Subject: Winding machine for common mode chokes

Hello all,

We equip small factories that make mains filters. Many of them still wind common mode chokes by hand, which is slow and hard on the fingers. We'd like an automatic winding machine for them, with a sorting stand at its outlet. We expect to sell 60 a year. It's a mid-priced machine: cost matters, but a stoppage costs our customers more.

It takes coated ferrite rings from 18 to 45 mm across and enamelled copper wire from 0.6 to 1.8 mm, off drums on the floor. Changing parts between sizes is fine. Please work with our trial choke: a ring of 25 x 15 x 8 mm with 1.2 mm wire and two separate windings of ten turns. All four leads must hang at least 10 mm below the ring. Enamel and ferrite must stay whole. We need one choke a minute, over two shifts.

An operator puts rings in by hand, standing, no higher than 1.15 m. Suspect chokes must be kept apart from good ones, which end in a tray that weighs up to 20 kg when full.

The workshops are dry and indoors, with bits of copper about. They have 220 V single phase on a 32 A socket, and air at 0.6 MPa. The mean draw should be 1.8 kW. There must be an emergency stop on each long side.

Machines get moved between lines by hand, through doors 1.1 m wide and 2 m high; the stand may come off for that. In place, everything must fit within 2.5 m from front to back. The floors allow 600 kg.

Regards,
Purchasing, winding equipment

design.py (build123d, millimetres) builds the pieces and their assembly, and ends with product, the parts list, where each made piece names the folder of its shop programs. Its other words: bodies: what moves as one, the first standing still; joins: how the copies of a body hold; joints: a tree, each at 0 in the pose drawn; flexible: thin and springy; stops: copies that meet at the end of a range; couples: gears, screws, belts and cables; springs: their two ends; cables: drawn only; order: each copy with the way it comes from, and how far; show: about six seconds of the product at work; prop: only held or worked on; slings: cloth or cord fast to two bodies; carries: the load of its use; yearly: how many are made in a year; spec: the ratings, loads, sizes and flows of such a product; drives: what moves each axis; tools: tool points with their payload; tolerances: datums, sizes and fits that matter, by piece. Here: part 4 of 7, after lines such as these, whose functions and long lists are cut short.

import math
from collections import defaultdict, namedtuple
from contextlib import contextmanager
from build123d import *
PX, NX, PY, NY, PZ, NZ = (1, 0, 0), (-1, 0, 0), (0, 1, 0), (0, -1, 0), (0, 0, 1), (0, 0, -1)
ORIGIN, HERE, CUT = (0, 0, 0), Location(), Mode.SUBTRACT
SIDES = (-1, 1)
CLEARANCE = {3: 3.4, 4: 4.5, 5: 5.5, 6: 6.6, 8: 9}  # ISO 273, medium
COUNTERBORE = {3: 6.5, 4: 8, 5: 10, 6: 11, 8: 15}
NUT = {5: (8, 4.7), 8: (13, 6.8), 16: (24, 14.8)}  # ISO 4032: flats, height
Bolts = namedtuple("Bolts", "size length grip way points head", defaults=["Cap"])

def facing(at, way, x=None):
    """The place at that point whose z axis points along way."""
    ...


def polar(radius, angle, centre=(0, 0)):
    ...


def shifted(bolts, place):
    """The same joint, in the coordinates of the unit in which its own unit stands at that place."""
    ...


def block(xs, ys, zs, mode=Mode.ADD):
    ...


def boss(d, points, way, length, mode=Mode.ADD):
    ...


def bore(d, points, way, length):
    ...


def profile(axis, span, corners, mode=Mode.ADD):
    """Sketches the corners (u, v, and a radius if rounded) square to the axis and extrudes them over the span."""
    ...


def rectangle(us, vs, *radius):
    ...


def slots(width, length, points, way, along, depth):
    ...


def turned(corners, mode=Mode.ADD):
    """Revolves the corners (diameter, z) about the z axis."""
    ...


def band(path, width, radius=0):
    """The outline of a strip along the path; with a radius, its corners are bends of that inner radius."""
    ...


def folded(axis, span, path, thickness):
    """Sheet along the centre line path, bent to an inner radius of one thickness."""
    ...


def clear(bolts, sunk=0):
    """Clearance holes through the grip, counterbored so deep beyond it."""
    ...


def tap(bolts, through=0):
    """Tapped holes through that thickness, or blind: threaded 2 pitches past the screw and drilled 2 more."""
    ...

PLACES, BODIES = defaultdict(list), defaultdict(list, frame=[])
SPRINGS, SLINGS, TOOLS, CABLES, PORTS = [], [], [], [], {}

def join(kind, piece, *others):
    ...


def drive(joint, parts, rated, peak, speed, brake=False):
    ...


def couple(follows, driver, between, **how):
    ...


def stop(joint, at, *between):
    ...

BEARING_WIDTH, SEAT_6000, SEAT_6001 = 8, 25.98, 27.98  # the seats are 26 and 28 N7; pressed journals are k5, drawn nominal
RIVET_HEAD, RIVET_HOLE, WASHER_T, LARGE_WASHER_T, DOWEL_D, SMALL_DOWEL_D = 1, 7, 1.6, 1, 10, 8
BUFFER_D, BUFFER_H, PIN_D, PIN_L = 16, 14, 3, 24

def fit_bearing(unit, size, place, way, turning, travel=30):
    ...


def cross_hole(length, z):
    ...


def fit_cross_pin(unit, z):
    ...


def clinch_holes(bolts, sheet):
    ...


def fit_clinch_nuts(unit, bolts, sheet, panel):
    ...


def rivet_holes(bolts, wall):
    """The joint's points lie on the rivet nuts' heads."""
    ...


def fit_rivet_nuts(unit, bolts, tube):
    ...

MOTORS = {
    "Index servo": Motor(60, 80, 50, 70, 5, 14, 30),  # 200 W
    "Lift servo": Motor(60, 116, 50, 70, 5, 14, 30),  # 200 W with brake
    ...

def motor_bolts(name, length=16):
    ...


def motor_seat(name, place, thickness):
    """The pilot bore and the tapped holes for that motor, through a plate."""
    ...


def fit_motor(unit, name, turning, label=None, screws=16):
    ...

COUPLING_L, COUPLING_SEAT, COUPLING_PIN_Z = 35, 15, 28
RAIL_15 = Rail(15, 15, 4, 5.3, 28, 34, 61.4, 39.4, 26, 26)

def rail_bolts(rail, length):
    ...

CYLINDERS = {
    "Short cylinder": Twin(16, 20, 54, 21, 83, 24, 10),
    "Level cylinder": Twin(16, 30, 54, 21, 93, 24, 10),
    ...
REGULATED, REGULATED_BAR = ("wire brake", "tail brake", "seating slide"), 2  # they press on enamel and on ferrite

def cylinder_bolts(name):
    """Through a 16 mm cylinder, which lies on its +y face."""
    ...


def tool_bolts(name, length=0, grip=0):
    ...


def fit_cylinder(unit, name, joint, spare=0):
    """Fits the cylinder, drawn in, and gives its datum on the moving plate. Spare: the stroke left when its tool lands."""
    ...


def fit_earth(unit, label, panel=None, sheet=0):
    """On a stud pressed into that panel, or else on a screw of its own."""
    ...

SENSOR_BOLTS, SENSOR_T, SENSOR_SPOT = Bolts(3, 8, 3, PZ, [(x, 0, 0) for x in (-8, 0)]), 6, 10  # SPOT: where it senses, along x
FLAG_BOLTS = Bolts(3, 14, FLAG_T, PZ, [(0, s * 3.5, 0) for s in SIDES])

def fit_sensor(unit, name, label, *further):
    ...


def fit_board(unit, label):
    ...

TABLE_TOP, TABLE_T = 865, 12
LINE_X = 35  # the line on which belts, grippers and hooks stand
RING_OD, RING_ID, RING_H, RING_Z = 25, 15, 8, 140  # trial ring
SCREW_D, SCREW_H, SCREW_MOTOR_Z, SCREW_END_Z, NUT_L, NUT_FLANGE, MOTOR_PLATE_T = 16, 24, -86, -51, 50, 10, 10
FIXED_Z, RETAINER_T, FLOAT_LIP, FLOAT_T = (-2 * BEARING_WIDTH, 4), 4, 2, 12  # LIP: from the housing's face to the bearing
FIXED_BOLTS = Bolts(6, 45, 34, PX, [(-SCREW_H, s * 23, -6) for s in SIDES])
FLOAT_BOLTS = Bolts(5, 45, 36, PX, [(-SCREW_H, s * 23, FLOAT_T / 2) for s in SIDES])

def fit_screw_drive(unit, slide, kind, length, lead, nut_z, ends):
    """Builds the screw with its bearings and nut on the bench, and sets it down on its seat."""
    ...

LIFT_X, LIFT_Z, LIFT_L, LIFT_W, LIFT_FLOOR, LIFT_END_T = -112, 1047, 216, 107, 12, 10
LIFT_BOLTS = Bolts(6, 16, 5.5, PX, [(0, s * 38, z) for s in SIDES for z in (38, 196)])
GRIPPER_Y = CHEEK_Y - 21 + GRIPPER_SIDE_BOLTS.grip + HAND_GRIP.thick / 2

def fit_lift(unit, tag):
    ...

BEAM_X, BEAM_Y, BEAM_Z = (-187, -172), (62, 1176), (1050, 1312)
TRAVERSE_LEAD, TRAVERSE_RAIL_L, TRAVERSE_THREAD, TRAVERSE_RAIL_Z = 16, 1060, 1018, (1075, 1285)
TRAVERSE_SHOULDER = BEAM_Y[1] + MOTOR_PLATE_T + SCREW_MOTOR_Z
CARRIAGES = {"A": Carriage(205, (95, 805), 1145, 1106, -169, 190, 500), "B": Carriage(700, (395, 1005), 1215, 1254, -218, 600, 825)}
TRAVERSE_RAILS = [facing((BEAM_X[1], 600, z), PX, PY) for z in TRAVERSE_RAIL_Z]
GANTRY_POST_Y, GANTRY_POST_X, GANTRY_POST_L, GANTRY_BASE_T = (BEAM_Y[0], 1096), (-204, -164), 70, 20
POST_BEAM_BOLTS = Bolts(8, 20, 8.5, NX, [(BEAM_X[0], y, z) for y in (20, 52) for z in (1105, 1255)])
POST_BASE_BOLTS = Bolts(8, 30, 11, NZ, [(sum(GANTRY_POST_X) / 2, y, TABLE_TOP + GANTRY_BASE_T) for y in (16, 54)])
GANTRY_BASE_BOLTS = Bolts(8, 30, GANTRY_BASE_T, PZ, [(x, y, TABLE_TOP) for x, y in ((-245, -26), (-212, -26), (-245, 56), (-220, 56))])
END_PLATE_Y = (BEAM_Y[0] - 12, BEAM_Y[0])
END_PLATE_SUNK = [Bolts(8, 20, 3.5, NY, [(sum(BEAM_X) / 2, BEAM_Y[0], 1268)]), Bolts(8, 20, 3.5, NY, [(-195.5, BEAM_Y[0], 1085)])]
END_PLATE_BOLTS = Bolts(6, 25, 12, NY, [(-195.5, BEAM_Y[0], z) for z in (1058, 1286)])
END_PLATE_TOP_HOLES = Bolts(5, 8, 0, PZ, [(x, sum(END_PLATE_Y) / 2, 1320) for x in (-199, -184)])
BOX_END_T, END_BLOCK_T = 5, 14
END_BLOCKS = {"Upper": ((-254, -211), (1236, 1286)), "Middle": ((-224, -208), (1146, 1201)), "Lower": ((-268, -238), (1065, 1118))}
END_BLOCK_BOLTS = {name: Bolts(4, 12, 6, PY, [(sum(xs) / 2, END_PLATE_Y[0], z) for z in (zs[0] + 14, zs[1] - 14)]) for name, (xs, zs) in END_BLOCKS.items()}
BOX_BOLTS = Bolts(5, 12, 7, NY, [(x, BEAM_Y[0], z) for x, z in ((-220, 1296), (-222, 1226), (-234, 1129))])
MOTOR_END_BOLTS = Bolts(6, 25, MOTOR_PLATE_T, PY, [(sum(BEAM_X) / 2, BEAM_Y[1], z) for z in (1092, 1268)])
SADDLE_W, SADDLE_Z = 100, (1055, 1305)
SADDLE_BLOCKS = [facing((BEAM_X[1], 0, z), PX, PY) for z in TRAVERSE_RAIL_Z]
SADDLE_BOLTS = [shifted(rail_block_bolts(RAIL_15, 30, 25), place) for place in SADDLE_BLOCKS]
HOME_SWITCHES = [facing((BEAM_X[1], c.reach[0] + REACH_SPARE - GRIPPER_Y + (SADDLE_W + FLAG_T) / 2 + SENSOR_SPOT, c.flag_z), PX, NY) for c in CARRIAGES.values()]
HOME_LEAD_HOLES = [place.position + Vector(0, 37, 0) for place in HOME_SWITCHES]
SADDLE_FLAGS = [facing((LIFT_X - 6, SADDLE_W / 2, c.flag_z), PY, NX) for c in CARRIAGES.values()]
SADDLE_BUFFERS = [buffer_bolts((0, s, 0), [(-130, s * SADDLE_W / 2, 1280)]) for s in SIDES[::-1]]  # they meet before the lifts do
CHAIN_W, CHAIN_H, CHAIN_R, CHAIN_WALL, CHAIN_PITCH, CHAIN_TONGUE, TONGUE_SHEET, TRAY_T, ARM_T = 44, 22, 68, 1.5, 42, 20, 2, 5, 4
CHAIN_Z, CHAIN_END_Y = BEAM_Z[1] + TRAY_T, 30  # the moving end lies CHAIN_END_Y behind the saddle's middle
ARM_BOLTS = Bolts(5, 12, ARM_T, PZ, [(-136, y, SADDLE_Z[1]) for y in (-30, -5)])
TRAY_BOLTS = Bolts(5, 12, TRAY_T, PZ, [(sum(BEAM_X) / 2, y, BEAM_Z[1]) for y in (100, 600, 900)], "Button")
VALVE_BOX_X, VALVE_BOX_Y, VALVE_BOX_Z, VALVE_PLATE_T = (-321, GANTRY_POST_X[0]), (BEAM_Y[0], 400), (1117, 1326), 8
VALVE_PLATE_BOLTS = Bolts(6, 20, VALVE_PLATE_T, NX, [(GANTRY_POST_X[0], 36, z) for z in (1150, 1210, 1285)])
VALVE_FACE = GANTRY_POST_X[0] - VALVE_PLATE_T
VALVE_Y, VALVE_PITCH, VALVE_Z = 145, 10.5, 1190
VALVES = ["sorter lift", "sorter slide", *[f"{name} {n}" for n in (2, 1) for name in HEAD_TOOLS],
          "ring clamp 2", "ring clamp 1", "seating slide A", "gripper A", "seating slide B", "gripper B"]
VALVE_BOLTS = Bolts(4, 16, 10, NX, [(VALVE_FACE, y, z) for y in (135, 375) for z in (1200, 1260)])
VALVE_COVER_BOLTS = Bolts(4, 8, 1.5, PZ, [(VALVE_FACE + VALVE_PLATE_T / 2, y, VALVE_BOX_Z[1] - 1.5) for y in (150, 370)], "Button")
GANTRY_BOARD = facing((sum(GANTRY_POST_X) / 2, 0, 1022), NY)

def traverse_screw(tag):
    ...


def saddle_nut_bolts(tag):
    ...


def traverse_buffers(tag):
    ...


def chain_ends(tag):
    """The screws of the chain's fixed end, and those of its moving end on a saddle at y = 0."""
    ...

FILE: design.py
def make_gantry_beam():
    through = [shifted(rail_bolts(RAIL_15, TRAVERSE_RAIL_L), place) for place in TRAVERSE_RAILS] + [shifted(SENSOR_BOLTS, place) for place in HOME_SWITCHES]
    through += [shifted(POST_BEAM_BOLTS, Pos(0, y, 0)) for y in GANTRY_POST_Y]
    for tag in CARRIAGES:
        through += [traverse_buffers(tag), shifted(FIXED_BOLTS, traverse_screw(tag)), shifted(FLOAT_BOLTS, traverse_screw(tag) * Pos(0, 0, TRAVERSE_THREAD - FLOAT_LIP))]
    with BuildPart() as beam:
        block(BEAM_X, BEAM_Y, BEAM_Z)
        bore(18, HOME_LEAD_HOLES, NX, BEAM_X[1] - BEAM_X[0])
        for bolts in through:
            tap(bolts, BEAM_X[1] - BEAM_X[0])
        for bolts in (END_PLATE_SUNK[0], MOTOR_END_BOLTS, TRAY_BOLTS):
            tap(bolts)
    return beam.part


def make_gantry_end_plate():
    steps = [(-211, 1305), (-228, 1288), (-254, 1234), (-230, 1217), (-211, 1201), (-224, 1146), (-211, 1138), (-242, 1120), (-268, 1065), (-240, 1043)]
    corners, z = [(-151, 1043, 2), (-151, 1320, 2)], 1320
    for x, below in steps:  # the stepped left edge, from the top down
        corners += [(x, z, 3.5), (x, below, 3.5)]
        z = below
    with BuildPart() as plate:
        profile("y", END_PLATE_Y, corners)
        for bolts in (*END_PLATE_SUNK, BOX_BOLTS):
            clear(bolts, sunk=9)
        for bolts in END_BLOCK_BOLTS.values():
            clear(bolts, sunk=6)
        clear(END_PLATE_BOLTS)
        tap(END_PLATE_TOP_HOLES)
    return plate.part


def make_end_block(name):  # screwed on from behind
    with BuildPart() as pad:
        profile("y", (END_PLATE_Y[0] - END_BLOCK_T, END_PLATE_Y[0]), rectangle(*END_BLOCKS[name], 2))
        tap(END_BLOCK_BOLTS[name])
    return pad.part


def make_gantry_motor_plate():
    with BuildPart() as plate:
        profile("y", (BEAM_Y[1], BEAM_Y[1] + MOTOR_PLATE_T), rectangle((BEAM_X[0] - 3, -114), (1080, 1280), 4))
        for tag in CARRIAGES:
            motor_seat("Servo", traverse_screw(tag) * Pos(0, 0, SCREW_MOTOR_Z), MOTOR_PLATE_T)
        clear(MOTOR_END_BOLTS)
    return plate.part


def make_saddle():
    back, web = BEAM_X[1] + RAIL_15.top, BEAM_X[1] + 2 * SCREW_H
    with BuildPart() as saddle:
        block((back, LIFT_X), (-SADDLE_W / 2, SADDLE_W / 2), SADDLE_Z)
        block((back, web), (-SADDLE_W / 2, SADDLE_W / 2), (TRAVERSE_RAIL_Z[0] + 20, TRAVERSE_RAIL_Z[1] - 20), CUT)  # room for both screws
        for bolts in (*SADDLE_BOLTS, *map(saddle_nut_bolts, CARRIAGES)):
            clear(bolts, sunk=7)
        tap(shifted(LIFT_BOLTS, Pos(LIFT_X, 0, LIFT_Z)), LIFT_X - back)
        for bolts in (ARM_BOLTS, *SADDLE_BUFFERS, *[shifted(FLAG_BOLTS, place) for place in SADDLE_FLAGS]):
            tap(bolts)
    return saddle.part


def make_chain_tray():
    a, b = (c.lane for c in CARRIAGES.values())
    half = CHAIN_W / 2 + 2
    with BuildPart() as tray:
        profile("z", (BEAM_Z[1], CHAIN_Z), [(a + half, 85, 4), (a + half, 920, 4), (b - half, 920, 4), (b - half, 430, 4), (a - half, 430, 4), (a - half, 85, 4)])
        clear(TRAY_BOLTS)
        for tag in CARRIAGES:
            tap(chain_ends(tag)[0], TRAY_T)
    return tray.part


def make_chain_arm(tag):
    end, low, top, x = chain_ends(tag)[1], SADDLE_Z[1] + ARM_T / 2, CHAIN_Z + 2 * CHAIN_R - ARM_T / 2, LIFT_X - 2 - ARM_T / 2
    reach = CARRIAGES[tag].lane - CHAIN_W / 2 - 2
    with BuildPart() as arm:
        folded("y", (-42, CHAIN_END_Y + CHAIN_TONGUE), [(-143, low), (x, low), (x, top), (reach, top)], ARM_T)
        block((reach, LIFT_X), (-42, CHAIN_END_Y - 12), (top - 30, top + ARM_T), CUT)  # lets the driver reach the foot
        clear(ARM_BOLTS)
        tap(end, ARM_T)
    return arm.part


def make_cable_chain(tag):
    c, mid = CARRIAGES[tag], CHAIN_Z + CHAIN_H / 2
    ends = (c.anchor_y, c.gripper_y - GRIPPER_Y + CHAIN_END_Y)
    loop = [polar(CHAIN_R, 270 - 36 * k, (c.loop_y, mid + CHAIN_R)) for k in range(6)]
    path = [(ends[0], mid), *loop, (ends[1], mid + 2 * CHAIN_R)]
    sides = (c.lane - CHAIN_W / 2, c.lane + CHAIN_W / 2)
    pins = [(y, z) for z, end in zip((mid, mid + 2 * CHAIN_R), ends) for y in range(c.loop_y + CHAIN_PITCH, int(end) - 10, CHAIN_PITCH)]
    with BuildPart() as chain:
        profile("x", sides, band(path, CHAIN_H))
        profile("x", (sides[0] + CHAIN_WALL, sides[1] - CHAIN_WALL), band(path, CHAIN_H - 2 * CHAIN_WALL), CUT)
        with Locations(*[Pos(c.lane, *p) * Rot(-36 * k, 0, 0) for k, p in enumerate(loop)], *[Pos(c.lane, *p) for p in pins]):  # the gaps between the links
            Box(CHAIN_W - 2 * CHAIN_WALL - 2, 5, CHAIN_H + 6, mode=CUT)
        for y, z in zip(ends, (CHAIN_Z, CHAIN_Z + 2 * CHAIN_R)):
            block(sides, (y - 1, y + CHAIN_TONGUE), (z, z + TONGUE_SHEET))
        clear(chain_ends(tag)[0])
        clear(shifted(chain_ends(tag)[1], Pos(0, c.gripper_y - GRIPPER_Y, 0)))
    return chain.part


def make_valve_plate():
    with BuildPart() as plate:
        block((VALVE_FACE, GANTRY_POST_X[0]), (VALVE_BOX_Y[0] + BOX_END_T + 1, VALVE_BOX_Y[1]), (VALVE_BOX_Z[0] + 3, VALVE_BOX_Z[1] - 1.5))
        slots(30, 120, [(VALVE_FACE, 260, 1160)], PX, PY, VALVE_PLATE_T)
        clear(shifted(VALVE_PLATE_BOLTS, Pos(0, BEAM_Y[0], 0)))
        tap(VALVE_BOLTS, VALVE_PLATE_T)
        tap(VALVE_COVER_BOLTS)
    return plate.part


def make_valve_box():
    (left, right), (low, top), t = VALVE_BOX_X, VALVE_BOX_Z, 1.5
    with BuildPart() as box:
        folded("y", (VALVE_BOX_Y[0] + BOX_END_T, VALVE_BOX_Y[1]), [(right, top - t / 2), (left + t / 2, top - t / 2), (left + t / 2, low + t / 2), (right, low + t / 2)], t)
        clear(VALVE_COVER_BOLTS)
    return box.part


def make_valve_box_end():
    with BuildPart() as end:
        profile("y", (VALVE_BOX_Y[0], VALVE_BOX_Y[0] + BOX_END_T), rectangle((VALVE_BOX_X[0], VALVE_BOX_X[1] - 0.5), VALVE_BOX_Z, 3))
        tap(BOX_BOLTS, BOX_END_T)
    return end.part


def make_valve_manifold():
    with BuildPart() as manifold:
        block((VALVE_FACE - VALVE_BOLTS.grip, VALVE_FACE), (128, 382), (VALVE_Z, VALVE_Z + 80))
        for k, name in enumerate(VALVES):
            y, regulator = VALVE_Y + VALVE_PITCH * k, name.startswith(REGULATED)
            block((VALVE_FACE - 50 - 20 * regulator, VALVE_FACE - VALVE_BOLTS.grip), (y - 5, y + 5), (VALVE_Z, VALVE_Z + 90))
            if regulator:
                boss(9, [(VALVE_FACE - 20, y, VALVE_Z + 90)], PZ, 25)
        clear(VALVE_BOLTS)
    return manifold.part


def fit_gantry(unit):
    for k, y in enumerate(GANTRY_POST_Y):
        seat = unit.at(Pos(0, y, 0))
        with seat.aside(f"gantry post {k + 1}", PZ):
            seat.fit("Gantry post", PZ)
            seat.bolt_on("Gantry base", POST_BASE_BOLTS)
        seat.screw(GANTRY_BASE_BOLTS)
    unit.fit("Gantry beam", PZ, travel=280)
    for y in GANTRY_POST_Y:
        unit.screw(shifted(POST_BEAM_BOLTS, Pos(0, y, 0)))
    saddles = {}
    for tag, c in CARRIAGES.items():
        y = c.gripper_y - GRIPPER_Y
        saddles[tag] = unit.at(Pos(0, y, 0)).joint(f"traverse {tag}", "slide", (BEAM_X[1] + 10, 0, 1180), PY, [end - c.gripper_y for end in c.reach])
    for place, block_place in zip(TRAVERSE_RAILS, SADDLE_BLOCKS):
        unit.bolt_on("Traverse rail", shifted(rail_bolts(RAIL_15, TRAVERSE_RAIL_L), place), place)
        unit.put([saddle.copy("Traverse rail block", block_place) for saddle in saddles.values()], NY, 800)
    unit.bolt_on("Gantry motor plate", MOTOR_END_BOLTS)
    for (tag, c), switch in zip(CARRIAGES.items(), HOME_SWITCHES):
        name, seat = f"traverse {tag}", unit.at(traverse_screw(tag))
        fit_sensor(unit.at(switch), "Proximity switch", name + " home")
        buffers = unit.put([unit.copy("Buffer", facing(p, PX)) for p in traverse_buffers(tag).points], PX, 30)
        unit.screw(traverse_buffers(tag))
        far = seat.at(Pos(0, 0, TRAVERSE_THREAD - FLOAT_LIP))
        nut_z = TRAVERSE_SHOULDER - c.gripper_y + GRIPPER_Y + (NUT_L - NUT_FLANGE) / 2
        spindle, coupling, nut, housing = fit_screw_drive(seat, name, "Traverse", TRAVERSE_THREAD, TRAVERSE_LEAD, nut_z, lambda: far.fit("Floating block", PZ, travel=30))
        far.screw(FLOAT_BOLTS)
        motor = fit_motor(seat.at(Pos(0, 0, SCREW_MOTOR_Z)), "Servo", spindle, name)
        join("clamp", coupling, motor[1])
        drive(name, motor, 440, 1320, 500)
        for end, meets in zip(c.reach, zip((nut, housing), buffers)):
            stop(name, end - c.gripper_y, *meets)
    unit.bolt_on("Chain tray", TRAY_BOLTS)
    for (tag, saddle), flag, buffer in zip(saddles.items(), SADDLE_FLAGS, SADDLE_BUFFERS):
        saddle.fit("Saddle", PX)
        for bolts in (*SADDLE_BOLTS, saddle_nut_bolts(tag)):
            saddle.screw(bolts)
        saddle.at(flag).bolt_on("Saddle flag", FLAG_BOLTS, travel=20)
        saddle.bolt_on("Buffer", buffer, facing(buffer.points[0], buffer.way), travel=20)
        saddle.bolt_on(f"Chain arm {tag}", ARM_BOLTS, way=PX)
        fit_lift(saddle.at(Pos(LIFT_X, 0, LIFT_Z)), tag)
        SLINGS.append([unit.lay(f"Cable chain {tag}"), unit.body, saddle.body])
        unit.screw(chain_ends(tag)[0])
        saddle.screw(chain_ends(tag)[1])
    unit.bolt_on("Valve plate", shifted(VALVE_PLATE_BOLTS, Pos(0, BEAM_Y[0], 0)))
    unit.bolt_on("Valve manifold", VALVE_BOLTS)
    with unit.aside("valve box", NX):
        join("weld", unit.fit("Valve box", NX), unit.fit("Valve box end", NY))
    unit.screw(VALVE_COVER_BOLTS)
    with unit.aside("gantry end", NY, 80):
        unit.fit("Gantry end plate", NY)
        for name, bolts in END_BLOCK_BOLTS.items():
            unit.bolt_on(name + " end block", bolts, way=NY, travel=20)
    for bolts in (*END_PLATE_SUNK, END_PLATE_BOLTS, BOX_BOLTS):
        unit.screw(bolts)
    fit_board(unit.at(Pos(0, BEAM_Y[0], 0) * GANTRY_BOARD), "gantry board")


# ================================================================ conveyor: datum on the table, under the middle of the driven roller

CONVEYOR_L, ROLLER_D, ROLLER_Z, FLAT_BELT_T, FLAT_BELT_W, CHEEK_X = 280, 49, 110, 1.5, 56, (32, 42)
ROLLER_CROWN, ROLLER_LAND = 0.3, 20  # the crown of ISO 22 keeps the belt in the middle; LAND: the straight part between its cones
BELT_TOP = ROLLER_Z + ROLLER_D / 2 + FLAT_BELT_T
OUTFEED, INFEED = Pos(LINE_X, -160, TABLE_TOP), Pos(LINE_X, 975, TABLE_TOP)
PICK_Y, LEG_Y, LEG_T, LEG_TOP = 25, (85, CONVEYOR_L - 85), 16, 82
BRACKET_X, BRACKET_T, BRACKET_W, BRACKET_TOP, FOOT_L = -136, 8, 90, 155, 52
CONVEYOR_MOTOR = facing((BRACKET_X, 0, ROLLER_Z), PX)
COUPLING_X = BRACKET_X + MOTORS["Belt stepper"].reach - COUPLING_SEAT
SHAFT_END_X = COUPLING_X + COUPLING_L - COUPLING_SEAT
BED_BOLTS = Bolts(5, 16, 4.5, PX, [(CHEEK_X[0], y, 124) for y in (50, CONVEYOR_L - 50)])
LEG_BOLTS = Bolts(5, 16, 4.5, PX, [(CHEEK_X[0], y, 73) for y in LEG_Y])
LEG_FOOT_BOLTS = Bolts(6, 20, 10, PZ, [(s * 54, 0, 0) for s in SIDES])
BRACKET_BOLTS = Bolts(6, 16, BRACKET_T, PZ, [(BRACKET_X - 28, s * 28, 0) for s in SIDES])
GUARD_BOLTS = Bolts(3, 6, 1.5, PZ, [(BRACKET_X + BRACKET_T / 2, s * 24, BRACKET_TOP) for s in SIDES])
GUIDE_RAIL_BOLTS = Bolts(4, 12, 6, PZ, [(sum(CHEEK_X) / 2, y, BELT_TOP) for y in (110, CONVEYOR_L - 110)])
GUIDE_RAIL_Z = (BELT_TOP + LARGE_WASHER_T, BELT_TOP + GUIDE_RAIL_BOLTS.grip - LARGE_WASHER_T)  # between two washers; the lower one lifts it off the belt
RING_RANGE = (18, 45)  # outside diameters that the guides are set to
RING_STOP_BOLTS = Bolts(4, 12, 6, PZ, [(s * sum(CHEEK_X) / 2, 5, BELT_TOP) for s in SIDES])
HOOD_X, HOOD_Y, HOOD_LOW, HOOD_T, HOOD_CLEAR = (-48, 65), (-55, 12), BELT_TOP + 21, 1.5, 45  # a choke that stands on its leads passes under it
HOOD_BOLTS = Bolts(4, 8, HOOD_T, PZ, [(x, y, BELT_TOP + HOOD_CLEAR) for x, y, _ in RING_STOP_BOLTS.points], "Button")
COUNTER = facing((0, 5, BELT_TOP + HOOD_CLEAR), NZ)  # looks down on the wall of each choke that passes
COUNTER_PLUG, COUNTER_PLUG_H = facing((BRACKET_X + BRACKET_T, 20, 35), PX, PZ), 14
NEST_Y, NEST_APEX, EAR_X, EAR_H = PICK_Y - 5, PICK_Y - RING_OD / math.sqrt(2), (-34, -28), 29  # a 90 degree vee; NEST_Y: its mouth
RING_SENSOR = facing((EAR_X[1], PICK_Y, BELT_TOP + 14.5), PX, NZ)  # looks across the belt at the ring in the vee
HALF_TURN = Pos(0, CONVEYOR_L, 0) * Rot(0, 0, 180)


def make_conveyor_side():
    axes = [(CHEEK_X[0], y, ROLLER_Z) for y in (0, CONVEYOR_L)]
    with BuildPart() as side:
        profile("x", CHEEK_X, rectangle((-26, CONVEYOR_L + 26), (64, BELT_TOP), 4))
        bore(SEAT_6000, axes, PX, BEARING_WIDTH)
        bore(21, axes, PX, CHEEK_X[1] - CHEEK_X[0])
        for bolts in (BED_BOLTS, LEG_BOLTS):
            clear(bolts, sunk=6)
        for bolts in (GUIDE_RAIL_BOLTS, RING_STOP_BOLTS, shifted(RING_STOP_BOLTS, HALF_TURN)):
            tap(bolts._replace(points=[p for p in bolts.points if p[0] > 0]))
    return side.part


def make_conveyor_bed():
    with BuildPart() as bed:
        block((-CHEEK_X[0], CHEEK_X[0]), (30, CONVEYOR_L - 30), (114.4, BELT_TOP - FLAT_BELT_T - 0.1))
        for bolts in (BED_BOLTS, shifted(BED_BOLTS, HALF_TURN)):
            tap(bolts)
    return bed.part


def make_conveyor_leg():
    x, foot = CHEEK_X[0], LEG_FOOT_BOLTS.grip
    half = [(64, 0), (64, foot), (x, foot, 7), (x, LEG_TOP)]
    with BuildPart() as leg:
        profile("y", (-LEG_T / 2, LEG_T / 2), half + [(-u, *rest) for u, *rest in half[::-1]])
        clear(LEG_FOOT_BOLTS)
        for turn in (0, 180):
            tap(shifted(LEG_BOLTS._replace(points=LEG_BOLTS.points[:1]), Rot(0, 0, turn) * Pos(0, -LEG_Y[0], 0)))
    return leg.part


def make_conveyor_roller():
    w = CHEEK_X[0]
    half = [(ROLLER_D, ROLLER_LAND / 2), (ROLLER_D - 2 * ROLLER_CROWN, w - 2), (14, w - 2), (14, w), (10, w)]
    with BuildPart() as roller:
        turned([(d, -z) for d, z in half[::-1]] + half)
        cross_hole(PIN_L, 0)
        for way in (PY, NY):
            bore(6.5, [Vector(way) * PIN_L / 2], way, ROLLER_D / 2)
    return roller.part


def make_roller_shaft(start, *pins):
    with BuildPart() as shaft:
        boss(10, [(0, 0, start)], PZ, CHEEK_X[0] + BEARING_WIDTH - start)
        for z in (0, *pins):
            cross_hole(10, z)
    return shaft.part


def make_motor_bracket():
    with BuildPart() as plate:
        block((BRACKET_X, BRACKET_X + BRACKET_T), (-BRACKET_W / 2, BRACKET_W / 2), (BRACKET_T, BRACKET_TOP))
        bore(MOTORS["Belt stepper"].pilot + 0.3, [CONVEYOR_MOTOR.position], PX, BRACKET_T)
        tap(shifted(motor_bolts("Belt stepper"), CONVEYOR_MOTOR), BRACKET_T)
        tap(shifted(SENSOR_BOLTS, COUNTER_PLUG), BRACKET_T)
        tap(GUARD_BOLTS)
    return plate.part


def make_bracket_foot(ys=(-BRACKET_W / 2, BRACKET_W / 2), bolts=BRACKET_BOLTS):
    with BuildPart() as foot:
        profile("z", (0, BRACKET_T), rectangle((BRACKET_X + BRACKET_T - FOOT_L, BRACKET_X + BRACKET_T), ys))
        clear(bolts)
    return foot.part


def make_bracket_gusset(ys=(-3, 3), wide=36, high=40):
    x, z = BRACKET_X, BRACKET_T
    with BuildPart() as gusset:
        profile("y", ys, [(x, z), (x, z + high), (x - 5, z + high), (x - wide, z + 5), (x - wide, z)])
    return gusset.part


def make_coupling_guard():
    top, half, t = BRACKET_TOP + 0.75, 34, 1.5
    with BuildPart() as guard:
        folded("x", (BRACKET_X, -CHEEK_X[1] - 10), [(-half, ROLLER_Z - 15), (-half, top), (half, top), (half, ROLLER_Z - 15)], t)
        for s in SIDES:
            block((BRACKET_X, BRACKET_X + BRACKET_T + 2), (s * (half - 5), s * (half + t)), (0, top + t), CUT)
        clear(GUARD_BOLTS)
    return guard.part

def make_ring_guide():
    inner, (inward, outward) = RING_OD / 2 + 0.5, [(d - RING_OD) / 2 for d in RING_RANGE]
    with BuildPart() as guide:
        profile("z", GUIDE_RAIL_Z, [(inner + 3, PICK_Y + 10), (CHEEK_X[1] + 12, PICK_Y + 10, 2), (CHEEK_X[1] + 12, CONVEYOR_L - PICK_Y - 10, 2), (inner + 3, CONVEYOR_L - PICK_Y - 10), (inner, CONVEYOR_L - PICK_Y - 16), (inner, PICK_Y + 16)])
        slots(CLEARANCE[4], outward - inward + CLEARANCE[4], [(x - (inward + outward) / 2, y, z) for x, y, z in GUIDE_RAIL_BOLTS.points], PZ, PX, GUIDE_RAIL_BOLTS.grip)  # set to the ring's size
    return guide.part


def make_ring_stop():  # the belt presses the first ring into the vee, which centres it, and stops; changed with the ring's size
    (back, face), mouth, side = EAR_X, NEST_Y - NEST_APEX, CHEEK_X[1]
    vee = [(mouth, NEST_Y), (0, NEST_APEX, 4.2), (-mouth, NEST_Y)]
    with BuildPart() as bar:
        profile("z", (BELT_TOP, BELT_TOP + RING_STOP_BOLTS.grip), [(-side, -2), (side, -2), (side, 12), (20, NEST_Y), *vee, (-17, NEST_Y), (-19, 12, 4.2), (face, 12, 4.2), (face, PICK_Y + 6), (-side, PICK_Y + 6)])
        block(EAR_X, (PICK_Y - 6, PICK_Y + 6), (BELT_TOP, BELT_TOP + EAR_H))
        block((1 - CHEEK_X[0], CHEEK_X[0] - 1), (-2, PICK_Y + 6), (BELT_TOP, BELT_TOP + 0.5), CUT)
        clear(RING_STOP_BOLTS)
        tap(shifted(SENSOR_BOLTS, RING_SENSOR), face - back)
    return bar.part


def make_outfeed_hood():  # over the belt's end; it carries the counter
    (left, right), (front, back), t = HOOD_X, HOOD_Y, HOOD_T
    top = BELT_TOP + HOOD_CLEAR + t / 2
    with BuildPart() as hood:
        folded("x", (left + 2 * t, right - 2 * t), [(back, top), (front + t / 2, top), (front + t / 2, HOOD_LOW)], t)
        folded("y", (front + 3 * t, -6), [(left + t / 2, HOOD_LOW), (left + t / 2, top), (right - t / 2, top), (right - t / 2, HOOD_LOW)], t)
        clear(HOOD_BOLTS)
        clinch_holes(shifted(SENSOR_BOLTS, COUNTER), t)
    return hood.part


def fit_hood(unit):
    unit.put([unit.copy("Hood post", Pos(p)) for p in RING_STOP_BOLTS.points], PZ, 20)
    with unit.aside("outfeed hood", PZ):
        fit_clinch_nuts(unit, shifted(SENSOR_BOLTS, COUNTER), HOOD_T, unit.fit("Outfeed hood", PZ))
        fit_sensor(unit.at(COUNTER), "Photo sensor", "part counter")
    unit.screw(HOOD_BOLTS)


def fit_bracket(unit, upright, label, kind="Bracket", bolts=BRACKET_BOLTS):
    with unit.aside(label, PZ):
        foot, plate, gusset = unit.fit(kind + " foot", PZ), unit.fit(upright, PZ), unit.fit(kind + " gusset", NX)
        join("weld", foot, plate, gusset)
        join("weld", plate, gusset)
    unit.screw(bolts)


def fit_conveyor(unit, name):
    axes = [unit.at(facing((0, y, ROLLER_Z), PX)) for y in (0, CONVEYOR_L)]
    wheels = [axis.joint(joint, "hinge", ORIGIN, NZ) for axis, joint in zip(axes, (name, name + " idler"))]
    with unit.aside(name, PZ):
        left = unit.fit("Conveyor side", NX, HALF_TURN)
        unit.fit("Conveyor bed", PX)
        unit.at(HALF_TURN).screw(BED_BOLTS)
        rollers, shafts, outer_rings = [], [], []
        for axis, wheel, shaft in zip(axes, wheels, ("Drive shaft", "Idler shaft")):
            with axis.aside(wheel.body + " roller", PZ, 150):
                rollers.append(wheel.fit("Conveyor roller", PZ))
                shafts.append(wheel.fit(shaft, NZ, travel=150))
                join("press", fit_cross_pin(wheel, 0), rollers[-1])
                rings = [fit_bearing(axis, 6000, Pos(0, 0, z), way, wheel.body) for z, way in ((CHEEK_X[0], PZ), (-CHEEK_X[0] - BEARING_WIDTH, NZ))]
            join("press", shafts[-1], *[inner for inner, outer in rings])
            outer_rings.append([outer for inner, outer in rings])
        belt = unit.lay("Conveyor belt", facing((0, 0, ROLLER_Z), PX, PY))
        right = unit.bolt_on("Conveyor side", BED_BOLTS)
        for side, pair in zip((right, left), zip(*outer_rings)):
            join("press", side, *pair)
        unit.put([unit.copy("Conveyor leg", Pos(0, y, 0)) for y in LEG_Y], NZ)
        for turn in (HERE, HALF_TURN):
            unit.at(turn).screw(LEG_BOLTS)
        coupling = wheels[0].fit("Keyed coupling", NZ, Pos(0, 0, COUPLING_X), travel=20)
        join("press", fit_cross_pin(wheels[0], COUPLING_X + COUPLING_PIN_Z), coupling)
    for y in LEG_Y:
        unit.at(Pos(0, y, 0)).screw(LEG_FOOT_BOLTS)
    fit_bracket(unit, "Motor bracket", name + " bracket")
    motor = fit_motor(unit.at(CONVEYOR_MOTOR), "Belt stepper", name)
    unit.bolt_on("Coupling guard", GUARD_BOLTS)
    couple(name + " idler", name, rollers[::-1], belt=belt)
    drive(name, motor, 2, 3, 230)


def fit_infeed(unit):
    fit_conveyor(unit, "ring belt")
    for turn in (HERE, HALF_TURN):
        side = unit.at(turn)
        lower, upper = ([side.copy("Large washer M4", Pos(x, y, z)) for x, y, _ in GUIDE_RAIL_BOLTS.points] for z in (BELT_TOP, GUIDE_RAIL_Z[1]))
        side.put(lower, PZ, 20)
        side.fit("Ring guide", PZ, travel=20)
        side.put(upper, PZ, 20)
        side.screw(GUIDE_RAIL_BOLTS)
    unit.bolt_on("Ring stop", RING_STOP_BOLTS, travel=20)
    fit_sensor(unit.at(RING_SENSOR), "Photo sensor", "ring present")


# ================================================================ sorting stand: datum on the floor, under the middle of its front

TUBE, TUBE_WALL, TUBE_R, PANEL_T, PANEL_GAP = 40, 3, 4, 1.5, 2
STAND, STAND_W, STAND_D, STAND_TOP_T = Pos(45, -330, 0), 390, 300, 10
STAND_Z, STAND_MID_Z, FOOT_BAR_L, STAND_FOOT_X = (150, TABLE_TOP - STAND_TOP_T), 377, 456, 204
STAND_LEG_X, STAND_LEG_Y = (STAND_W - TUBE) / 2, (TUBE / 2, STAND_D - TUBE / 2)
FROM_CABINET = STAND.inverse()
LUG, LUG_T, CASTOR_H, CASTOR_PLATE_T = 40, 10, 85, 10
STAND_LUGS = [(s * (STAND_W / 2 - TUBE - LUG / 2), y) for s, y in ((-1, 65), (1, 65), (-1, 235), (1, 235))]
STAND_TOP_BOLTS = Bolts(6, 12, 3.5, PZ, [(x, y, STAND_Z[1]) for x, y in STAND_LUGS])
CASTOR_BOLTS = Bolts(6, 12, 3, NZ, [(a * 27, b * 21, 0) for a in SIDES for b in SIDES])
STAND_CASTORS = [Pos(s * 78, 60, STAND_Z[0] - TUBE - CASTOR_PLATE_T) for s in SIDES]
STAND_TURN = Pos(0, STAND_D, 0) * Rot(0, 0, 180)
STAND_LEDGE, LEDGE_HOLES = (304, 15, 3), 125  # inside the middle cross rails, with three tapped holes for a tray
SHELF_W, SHELF_D, SHELF_Z, SHELF_T = 374, 468, 680, 6
SHELF_BOLTS = Bolts(4, 10, SHELF_T, PZ, [(0, y, SHELF_Z - SHELF_T) for y in (-45, -215, -440)], "Button")
SHELF_BRACKET_BOLTS = Bolts(5, 16, 2, NY, [(0, 0, z) for z in (545, 635)])
SHELF_BRACKETS = [Pos(s * STAND_LEG_X, -RIVET_HEAD, 0) for s in SIDES]
TAB_SIZE, TAB_HOLE = (30, 6, 26), 15  # TAB_HOLE: from the welded edge
STAND_EARTH = facing((TUBE - STAND_W / 2 + TAB_HOLE, STAND_LEG_Y[1], 586), PX, PY)
STAND_GROMMET_D, STAND_CABLE_HOLES = 26, [(-88, 222, TABLE_TOP), (108, 106, TABLE_TOP)]
DOCK_BOLTS = Bolts(6, 12, 3, PZ, [(0, y, TABLE_TOP) for y in (-50, 22)])
DOCK_X = (-65, 135)
SORTER_Y, SORTER_X, SORTER_LIFT_Z, SORTER_GUSSET_H = 40, 131, 133, 56  # from the outfeed's datum
SORTER_BRACKET = Pos(SORTER_X + BRACKET_X + BRACKET_T, SORTER_Y, 0) * Rot(0, 0, 180)
SORTER_FOOT_Y = (-35, SORTER_Y + BRACKET_W / 2)  # its front is in line with the motor bracket's
SORTER_GUSSET_Y, SORTER_FOOT_BOLTS = (SORTER_FOOT_Y[1] - 16, SORTER_FOOT_Y[1] - 10), BRACKET_BOLTS._replace(points=[(BRACKET_X - 30, y, 0) for y in (-22, 52)])
SORTER_LIFT = facing((BRACKET_X - 10.5, 0, SORTER_LIFT_Z), PZ, NY)
SORTER_SADDLE_Z = (SORTER_LIFT_Z + 10, SORTER_LIFT_Z + 20)
SORTER_SLIDE = facing((-98, 0, SORTER_SADDLE_Z[1] + 10.5), PX, NY)  # run out, its plate stops short of the choke
SORTER_SADDLE_BOLTS, PADDLE_BOLTS = tool_bolts("Short cylinder", 12, 5.5), tool_bolts("Sorter cylinder", 12, 5)
PADDLE_REACH, PADDLE_T, PADDLE_ARCH, PADDLE_DROP = 43, 4, -4.5, 20  # ARCH and DROP: under the cylinder's axis
DUCT_AT, DUCT_SIZE, DUCT_WALL, DUCT_TOP, DUCT_FLANGE_T = (72, 15), (50, 100), 2, 133, 3
DUCT_BOLTS = Bolts(5, 12, DUCT_FLANGE_T, PZ, [(DUCT_AT[0] + 33, DUCT_AT[1] + s * 36, 0) for s in SIDES])
Chute = namedtuple("Chute", "place slope length width wall prop sheet")  # place: on the floor under its upper end, +y uphill; prop: how far down, and its sheet
CHUTES = {"Outfeed": Chute(Pos(LINE_X + 4, -190, 0), 37, 326, 80, 22, 100, 2), "Scrap": Chute(Pos(-10, 200, 0) * Rot(0, 0, 90), 18, 470, 70, 32, 60, 4)}
CHUTE_TOP = {"Outfeed": 988, "Scrap": 1030}
CHUTE_HOOD_Y, CHUTE_HOOD_TOP, CHUTE_HOOD_LIP, CHUTE_HOOD_LAP = (-80, -28), 1009, 11, 8
CHUTE_LIP, LOW_WALL, LOW_WALL_L = 16, 8, (70, 90)  # the scrap chute's walls are low where the leads of a choke pass over them
FOOT_H, FOOT_PAD = 153, 12


def make_tube(length):
    with BuildPart() as tube:
        with BuildSketch():
            RectangleRounded(TUBE, TUBE, TUBE_R)
            RectangleRounded(TUBE - 2 * TUBE_WALL, TUBE - 2 * TUBE_WALL, TUBE_R - TUBE_WALL, mode=CUT)
        extrude(amount=length)
    return tube.part


def make_lug():
    with BuildPart() as lug:
        block((-LUG / 2, LUG / 2), (-LUG / 2, LUG / 2), (-LUG_T, 0))
        bore(6, [ORIGIN], NZ, LUG_T)
    return lug.part


def make_panel_tab():
    w, t, h = TAB_SIZE
    with BuildPart() as tab:
        profile("y", (0, t), [(-w / 2, -TAB_HOLE), (w / 2, -TAB_HOLE), (w / 2, h - TAB_HOLE, 5), (-w / 2, h - TAB_HOLE, 5)])
        bore(5, [ORIGIN], PY, t)
    return tab.part


def on_tab(place):
    return place * facing((0, TAB_SIZE[1], 0), PY, NX)


def make_grommet(wall, d):
    with BuildPart() as grommet:
        turned([(d - 6, 2), (d + 4, 2), (d + 4, 0), (d, 0), (d, -wall), (d + 2, -wall), (d + 2, -wall - 2), (d - 6, -wall - 2)])
    return grommet.part


def make_levelling_foot():
    with BuildPart() as foot:
        turned([(0, FOOT_PAD), (80, FOOT_PAD), (80, FOOT_PAD + 5), (68, FOOT_PAD + 13), (40, FOOT_PAD + 27), (16, FOOT_PAD + 30), (16, FOOT_H - 1), (14, FOOT_H), (0, FOOT_H)])
        with BuildSketch(Plane.XY.offset(FOOT_PAD + 26)):
            RegularPolygon(12, 6, major_radius=False)
        extrude(amount=12)
    return foot.part


CASTOR_AXLE, CASTOR_WHEEL, SWIVEL = (0, 22, 31.5 - CASTOR_H), (63, 28), -20


def make_castor(swivel, bolts=CASTOR_BOLTS, plate=(35, 29), head=50, cheeks=(15, 18)):
    (_, y, z), (inner, outer) = CASTOR_AXLE, cheeks
    with BuildPart() as fork:
        boss(head, [(0, 0, -bolts.grip)], NZ, 14)
        for s in SIDES:
            profile("x", sorted((s * inner, s * outer)), [(-17, -16), (17, -16), (y + 12, z + 4), (y + 8, z - 10, 5), (y - 8, z - 10, 5)])
        boss(10, [(-outer - 2, y, z)], PX, 2 * outer + 4)
    with BuildPart() as castor:
        profile("z", (-bolts.grip, 0), rectangle(*[(-half, half) for half in plate], 6))
        clear(bolts)
        add(fork.part, rotation=(0, 0, swivel))
    return castor.part


def make_castor_wheel(w=CASTOR_WHEEL[1]):
    d = CASTOR_WHEEL[0]
    with BuildPart() as wheel:
        Cylinder(d / 2, w)
        fillet(wheel.edges().filter_by(GeomType.CIRCLE), 4)
        Cylinder(9, w + 2)  # hub
        Hole(5)
    return wheel.part


def fit_castor(unit, swivelled=False):
    unit.put([unit.copy("Swivelled castor" if swivelled else "Castor"), unit.copy("Castor wheel", Rot(0, 0, SWIVEL * swivelled) * facing(CASTOR_AXLE, PX))], NZ)
    unit.screw_singly(CASTOR_BOLTS)


def fit_foot(unit, nut_z):
    with unit.aside(f"foot {len(PLACES['Levelling foot']) + 1}", NZ, 70):
        unit.put([unit.copy("Levelling foot"), unit.copy("Levelling foot pad")], NZ)
        unit.fit("Lock nut M16", PZ, Pos(0, 0, nut_z - NUT[16][1]))


def make_stand_leg(front):
    with BuildPart() as leg:
        add(make_tube(STAND_Z[1] - STAND_Z[0]))
        if front:
            rivet_holes(shifted(SHELF_BRACKET_BOLTS, Pos(0, -TUBE / 2 - RIVET_HEAD, -STAND_Z[0])), TUBE_WALL)
    return leg.part


def make_foot_bar():
    with BuildPart() as bar:
        block((-FOOT_BAR_L / 2, FOOT_BAR_L / 2), (-TUBE / 2, TUBE / 2), (-TUBE, 0))
        bore(16, [(s * STAND_FOOT_X, 0, 0) for s in SIDES], NZ, TUBE)
    return bar.part


def make_castor_plate():
    z = STAND_Z[0] - TUBE
    with BuildPart() as plate:
        profile("z", (z - CASTOR_PLATE_T, z), rectangle((-120, 120), (8, 95), 4))
        for place in STAND_CASTORS:
            tap(shifted(CASTOR_BOLTS, place), CASTOR_PLATE_T)
    return plate.part


def pan(width, zs, flange):
    """A panel that faces -y, with a flange down each upright edge."""
    x, y = (width - PANEL_T) / 2, 1 + PANEL_T / 2
    folded("z", (zs[0] + PANEL_GAP, zs[1] - PANEL_GAP), [(-x, flange), (-x, y), (x, y), (x, flange)], PANEL_T)


def make_stand_panel(width):
    with BuildPart() as panel:
        pan(width, (STAND_Z[0], STAND_MID_Z - TUBE / 2), 20)
    return panel.part


def make_stand_ledge():
    (length, width, t), top = STAND_LEDGE, STAND_MID_Z + TUBE / 2 - TUBE_R
    with BuildPart() as ledge:
        block((-length / 2, length / 2), (TUBE, TUBE + width), (top - t, top))
        bore(4, [(k * LEDGE_HOLES, TUBE + width / 2, top) for k in (-1, 0, 1)], NZ, t)
    return ledge.part


def make_stand_floor():
    with BuildPart() as floor:
        block((TUBE - STAND_W / 2, STAND_W / 2 - TUBE), (TUBE, STAND_D - TUBE), (STAND_Z[0] - 12, STAND_Z[0] - 10))
    return floor.part


def chute_prop_bolts(name):
    c = CHUTES[name]
    y = -c.prop * math.cos(math.radians(c.slope)) - 16
    return Bolts(5, 12, c.sheet, PZ, [(s * (c.width / 2 + 9), y, TABLE_TOP) for s in SIDES])


def make_stand_top():
    on_outfeed = FROM_CABINET * OUTFEED
    tapped = [shifted(LEG_FOOT_BOLTS, on_outfeed * Pos(0, LEG_Y[0], 0)), shifted(BRACKET_BOLTS, on_outfeed), shifted(SORTER_FOOT_BOLTS, on_outfeed * SORTER_BRACKET), shifted(DUCT_BOLTS, on_outfeed)]
    tapped += [shifted(chute_prop_bolts("Outfeed"), FROM_CABINET * CHUTES["Outfeed"].place), *[shifted(DOCK_BOLTS._replace(points=DOCK_BOLTS.points[:1]), FROM_CABINET * Pos(x, 0, 0)) for x in DOCK_X]]
    x, y, _ = (on_outfeed * Pos(DUCT_AT)).position
    with BuildPart() as top:
        profile("z", (STAND_Z[1], TABLE_TOP), rectangle((-STAND_W / 2, STAND_W / 2), (0, STAND_D), 2))
        profile("z", (STAND_Z[1], TABLE_TOP), rectangle(*[(c - size / 2 + DUCT_WALL, c + size / 2 - DUCT_WALL) for c, size in zip((x, y), DUCT_SIZE)], 3), CUT)
        bore(STAND_GROMMET_D, STAND_CABLE_HOLES, NZ, STAND_TOP_T)
        clear(STAND_TOP_BOLTS, sunk=7)
        for bolts in tapped:
            tap(bolts, STAND_TOP_T)
    return top.part


def make_shelf():
    with BuildPart() as shelf:
        profile("z", (SHELF_Z - SHELF_T, SHELF_Z), rectangle((-SHELF_W / 2, SHELF_W / 2), (-SHELF_D - 2, -2), 2))
        for place in SHELF_BRACKETS:
            clear(shifted(SHELF_BOLTS, place))
    return shelf.part


def make_shelf_bracket():
    top, reach = SHELF_Z - SHELF_T, -455
    with BuildPart() as bracket:
        block((-11, 11), (reach, 0), (top - 22, top))
        block((-11, 11), (-18, 0), (top - 160, top))
        block((-9, 9), (reach, -2), (top - 160, top - 4), CUT)
        for s in SIDES:
            profile("x", sorted((s * 9, s * 11)), band([(-10, top - 110), (-190, top - 14)], 12))
        tap(SHELF_BOLTS, 4)
        clear(SHELF_BRACKET_BOLTS)
    return bracket.part


def make_dock_strap():
    with BuildPart() as strap:
        profile("z", (TABLE_TOP, TABLE_TOP + DOCK_BOLTS.grip), rectangle((-14, 14), (-62, 34), 5))
        clear(DOCK_BOLTS)
    return strap.part


def make_sorter_gusset():
    return make_bracket_gusset(SORTER_GUSSET_Y, FOOT_L - BRACKET_T, SORTER_GUSSET_H)


def make_sorter_bracket():
    (back, front), top = SORTER_FOOT_Y, SORTER_LIFT_Z + 6
    with BuildPart() as plate:
        profile("x", (BRACKET_X, BRACKET_X + BRACKET_T), [(back, BRACKET_T), (front, BRACKET_T), (front, 72, 6), (-back, top, 6), (back, top)])
        tap(shifted(cylinder_bolts("Short cylinder"), SORTER_LIFT), BRACKET_T)
    return plate.part


def make_sorter_saddle():
    with BuildPart() as saddle:
        profile("z", SORTER_SADDLE_Z, rectangle((-172, -104), (-28, 28), 3))
        clear(shifted(SORTER_SADDLE_BOLTS, SORTER_LIFT), sunk=5)
        tap(shifted(cylinder_bolts("Sorter cylinder"), SORTER_SLIDE), 10)
    return saddle.part


def make_sorter_paddle():  # a rake: its arch stands 32 over the belt, and its blade lifts over a choke
    base = CYLINDERS["Sorter cylinder"].plate
    foot, tip = base + PADDLE_BOLTS.grip, base + PADDLE_REACH
    with BuildPart() as paddle:
        profile("x", (-26, 26), [(-10, base), (10, base), (10, foot), (PADDLE_ARCH, foot), (PADDLE_ARCH, tip - PADDLE_T), (PADDLE_DROP, tip - PADDLE_T), (PADDLE_DROP, tip), (-10, tip)])
        clear(PADDLE_BOLTS)
        bore(COUNTERBORE[4], [(x, y, tip) for x, y, _ in PADDLE_BOLTS.points], NZ, PADDLE_T)  # for the screws and their key
    return paddle.part


def make_reject_duct():
    with BuildPart() as duct:
        with BuildSketch():
            RectangleRounded(*DUCT_SIZE, 3)
            RectangleRounded(*[size - 2 * DUCT_WALL for size in DUCT_SIZE], 1, mode=CUT)
        extrude(amount=DUCT_TOP - DUCT_FLANGE_T)
    return duct.part


def make_duct_flange():
    (x, y), (w, d) = DUCT_AT, DUCT_SIZE
    with BuildPart() as flange:
        profile("z", (0, DUCT_FLANGE_T), rectangle((x - w / 2 - 3, x + w / 2 + 16), (y - d / 2 - 3, y + d / 2 + 1.5), 3))
        profile("z", (0, DUCT_FLANGE_T), rectangle((x - w / 2 + DUCT_WALL, x + w / 2 - DUCT_WALL), (y - d / 2 + DUCT_WALL, y + d / 2 - DUCT_WALL), 2), CUT)
        clear(DUCT_BOLTS)
    return flange.part


def make_chute(name):
    c, t = CHUTES[name], PANEL_T
    x = (c.width - t) / 2
    with BuildPart() as chute:
        folded("y", (-c.length, 0), [(-x, c.wall), (-x, t / 2), (x, t / 2), (x, c.wall)], t)
        if name == "Scrap":
            profile("x", (-c.width, c.width), [(0, LOW_WALL), (0, c.wall), (-LOW_WALL_L[1], c.wall), (-LOW_WALL_L[0], LOW_WALL)], CUT)
        else:
            brink = (-c.length - 5, t / 2)
            folded("x", (2 * t - x, x - 2 * t), [(-c.length + 5, t / 2), brink, polar(CHUTE_LIP, 270 - c.slope, brink)], t)
    return chute.part


def make_chute_hood():  # over the head of the outfeed chute; its cheeks lap the chute's walls
    c, t, (front, back) = CHUTES["Outfeed"], PANEL_T, CHUTE_HOOD_Y
    x, top, slope = (c.width + t) / 2, CHUTE_HOOD_TOP - t / 2, math.radians(c.slope)
    edge = [(y, CHUTE_TOP["Outfeed"] + y * math.tan(slope) + (c.wall - CHUTE_HOOD_LAP) / math.cos(slope)) for y in (front + 3 * t, back)]
    with BuildPart() as hood:
        folded("y", (edge[0][0], back), [(-x, edge[0][1]), (-x, top), (x, top), (x, edge[0][1])], t)
        profile("x", (-c.width, c.width), [*edge, (back, edge[0][1])], CUT)
        folded("x", (2 * t - x, x - 2 * t), [(back, top), (front + t / 2, top), (front + t / 2, CHUTE_HOOD_TOP - CHUTE_HOOD_LIP)], t)
    return hood.part


def make_chute_prop(name):
    c, bolts = CHUTES[name], chute_prop_bolts(name)
    t, y = bolts.grip, bolts.points[0][1] + 16
    under = CHUTE_TOP[name] + y * math.tan(math.radians(c.slope)) - t / 2 / math.cos(math.radians(c.slope))
    with BuildPart() as prop:
        folded("x", (-c.width / 2 - 18, c.width / 2 + 18), [(y - 26, TABLE_TOP + t / 2), (y, TABLE_TOP + t / 2), (y, under), polar(26, c.slope, (y, under))], t)
        for s in SIDES:
            block((s * (c.width / 2 - 5), s * c.width), (y - 10, y + 30), (TABLE_TOP + 16, under + 30), CUT)
        clear(bolts)
    return prop.part


def fit_chute(unit, name):
    seat = unit.at(CHUTES[name].place)
    with seat.aside(name.lower() + " chute", NY, 60):
        chute = seat.fit(name + " chute", PZ, Pos(0, 0, CHUTE_TOP[name]) * Rot(CHUTES[name].slope, 0, 0))
        join("weld", chute, seat.fit(name + " chute prop", NZ))
        if name == "Outfeed":
            join("weld", chute, seat.fit("Chute hood", PZ))
    seat.screw(chute_prop_bolts(name))


def fit_stand(cabinet):
    unit, (low, top), half = cabinet.at(STAND), STAND_Z, STAND_W / 2 - TUBE
    with unit.aside("stand", NY):
        bars = [unit.fit("Foot bar", PZ, Pos(0, STAND_LEG_Y[0], low))]
        sills = unit.put([unit.copy("Stand side rail", facing((s * STAND_LEG_X, TUBE, low - TUBE / 2), PY)) for s in SIDES], PZ)
        bars.append(unit.fit("Foot bar", PZ, Pos(0, STAND_LEG_Y[1], low)))
        join("weld", unit.fit("Stand floor", PZ), *bars, *sills)
        legs = []
        for bar, y, leg, turn in zip(bars, STAND_LEG_Y, ("Stand front leg", "Stand rear leg"), (HERE, STAND_TURN)):
            legs.append(unit.put([unit.copy(leg, Pos(s * STAND_LEG_X, y, low)) for s in SIDES], PZ))
            join("weld", bar, *sills, *legs[-1], unit.fit("Castor plate", NZ, turn))
            join("weld", unit.at(turn).fit("Stand front panel", NY), *legs[-1])
            for z in (STAND_MID_Z, top - TUBE / 2):
                join("weld", rail := unit.at(turn).fit("Stand cross rail", NY, facing((-half, TUBE / 2, z), PX)), *legs[-1])
                if z == STAND_MID_Z:
                    join("weld", unit.at(turn).fit("Stand ledge", PY, travel=20), rail)
        for s, pair in zip(SIDES, zip(*legs)):
            join("weld", unit.fit("Stand side panel", (s, 0, 0), Pos(s * STAND_W / 2, STAND_D / 2, 0) * Rot(0, 0, s * 90)), *pair)
            for z in (STAND_MID_Z, top - TUBE / 2):
                join("weld", rail := unit.fit("Stand side rail", (s, 0, 0), facing((s * STAND_LEG_X, TUBE, z), PY)), *pair)
            join("weld", rail, *unit.put([unit.copy("Lug", Pos(x, y, top)) for x, y in STAND_LUGS if x * s > 0], PZ))
        join("weld", legs[1][0], unit.fit("Panel tab", PX, STAND_EARTH, travel=20))
        fit_earth(unit.at(on_tab(STAND_EARTH)), "stand")
        for place, leg in zip(SHELF_BRACKETS, legs[0]):
            fit_rivet_nuts(unit.at(place), SHELF_BRACKET_BOLTS, leg)
        for turn in (HERE, STAND_TURN):
            for s, place in zip(SIDES, STAND_CASTORS):
                fit_castor(unit.at(turn * place), s < 0)
                fit_foot(unit.at(turn * Pos(s * STAND_FOOT_X, TUBE / 2, 0)), low - TUBE)
        join("snap", unit.bolt_on("Stand top", STAND_TOP_BOLTS), *unit.put([unit.copy("Stand grommet", Pos(p)) for p in STAND_CABLE_HOLES], PZ, 30))
    for x in DOCK_X:
        cabinet.at(Pos(x, 0, 0)).bolt_on("Dock strap", DOCK_BOLTS)
    sides = [unit.at(place) for place in SHELF_BRACKETS]
    for side in sides:
        side.bolt_on("Shelf bracket", SHELF_BRACKET_BOLTS)
    unit.fit("Shelf", PZ)
    for side in sides:
        side.screw(SHELF_BOLTS)

    outfeed = cabinet.at(OUTFEED)
    with outfeed.aside("reject duct", PZ):
        join("weld", outfeed.fit("Duct flange", PZ), outfeed.fit("Reject duct", PZ, Pos(*DUCT_AT, DUCT_FLANGE_T)))
    outfeed.screw(DUCT_BOLTS)
    fit_conveyor(outfeed, "outfeed belt")
    fit_hood(outfeed)
    fit_sensor(outfeed.at(COUNTER_PLUG), "Sensor plug", "counter plug", (0, 0, COUNTER_PLUG_H))
    sorter = outfeed.at(SORTER_BRACKET)  # it throws out a choke whose turns the hook's drive found too slack or too tight
    fit_bracket(sorter, "Sorter bracket", "sorter bracket", "Sorter", SORTER_FOOT_BOLTS)
    plate = fit_cylinder(sorter.at(SORTER_LIFT), "Short cylinder", "sorter lift")
    saddle = sorter.at(body=plate.body)
    saddle.fit("Sorter saddle", PZ)
    plate.screw(SORTER_SADDLE_BOLTS)
    fit_cylinder(saddle.at(SORTER_SLIDE), "Sorter cylinder", "sorter slide").bolt_on("Sorter paddle", PADDLE_BOLTS, way=NY)
    fit_chute(cabinet, "Outfeed")


# ================================================================ operator box: datum on the table, under its post

CONSOLE = Pos(318, 582, TABLE_TOP)
CONSOLE_FOOT_T, CONSOLE_POST_TOP, CONSOLE_Z, CONSOLE_X, CONSOLE_HALF, CONSOLE_T = 12, 379, (403, 615), (-50, 59), 115, 2
CONSOLE_KNEE, CONSOLE_BROW = (CONSOLE_X[1], 466), (8, CONSOLE_Z[1])  # the ends of the slanted face
CONSOLE_LEAN = math.atan2(CONSOLE_KNEE[0] - CONSOLE_BROW[0], CONSOLE_BROW[1] - CONSOLE_KNEE[1])
SCREEN = facing(((CONSOLE_KNEE[0] + CONSOLE_BROW[0]) / 2, 0, (CONSOLE_KNEE[1] + CONSOLE_BROW[1]) / 2), (math.cos(CONSOLE_LEAN), 0, math.sin(CONSOLE_LEAN)), PY)
SCREEN_CUT = (192, 138)  # 7 inch touch panel
BUTTONS = {"Start button": -75, "Stop button": -25, "Reset button": 25, "Emergency stop": 80}
BUTTON_Z = 440
PROFILE_PORTS = [(a * 15, b * 15) for a in SIDES for b in SIDES]
CONSOLE_FOOT_BOLTS = Bolts(6, 20, CONSOLE_FOOT_T, PZ, [(a * 32, b * 32, 0) for a in SIDES for b in SIDES])
CONSOLE_POST_BOLTS = [Bolts(5, 20, grip, way, [(x, y, z) for x, y in PROFILE_PORTS]) for grip, way, z in ((6.5, NZ, CONSOLE_FOOT_T), (8, PZ, CONSOLE_POST_TOP))]
CONSOLE_PAD_Z = (CONSOLE_Z[0] + CONSOLE_T, CONSOLE_Z[0] + CONSOLE_T + 8)
CONSOLE_BOLTS = Bolts(5, 35, CONSOLE_PAD_Z[0] - CONSOLE_POST_TOP, NZ, [(a * 17, b * 36, CONSOLE_PAD_Z[0]) for a in SIDES for b in SIDES])
LAMP, LAMP_D, LAMP_Z = Pos(-18, 0, CONSOLE_Z[1]), 46, (104, 158, 192, 198)  # foot of the body, lens, cap, top
LAMP_BOLTS, LAMP_KNUCKLE = Bolts(4, 8, 4, PZ, [(0, s * 24, 0) for s in SIDES]), 38
CONSOLE_INLET, INLET_D = (-28, 66, CONSOLE_Z[0]), 25
HATCH_Y, HATCH_Z, HATCH_LAP = (-90, 90), (440, 590), 15  # for the hand that clips the screen and wires the buttons
HATCH_BOLTS = Bolts(4, 8, PANEL_T, NX, [(CONSOLE_X[0], y + a * 7, z + b * 7) for a, y in zip(SIDES, HATCH_Y) for b, z in zip(SIDES, HATCH_Z)], "Button")


def make_console_foot():
    with BuildPart() as foot:
        profile("z", (0, CONSOLE_FOOT_T), rectangle((-42, 42), (-42, 42), 4))
        clear(CONSOLE_FOOT_BOLTS)
        clear(CONSOLE_POST_BOLTS[0], sunk=6)
    return foot.part


def make_console_post():
    with BuildPart() as post:
        with BuildSketch(Plane.XY.offset(CONSOLE_FOOT_T)):
            RectangleRounded(40, 40, 2)
            Circle(3.4, mode=CUT)
            with PolarLocations(18, 4):
                Rectangle(4, 8, mode=CUT)
            with PolarLocations(12.5, 4):
                Rectangle(7, 16, mode=CUT)
        extrude(amount=CONSOLE_POST_TOP - CONSOLE_FOOT_T)
        for bolts in CONSOLE_POST_BOLTS:
            tap(bolts, 16)
    return post.part


def make_console_collar():
    with BuildPart() as collar:
        profile("z", (CONSOLE_POST_TOP, CONSOLE_Z[0]), rectangle((-27, 27), (-45, 45), 4))
        clear(CONSOLE_POST_BOLTS[1], sunk=16)
        clear(CONSOLE_BOLTS)
    return collar.part
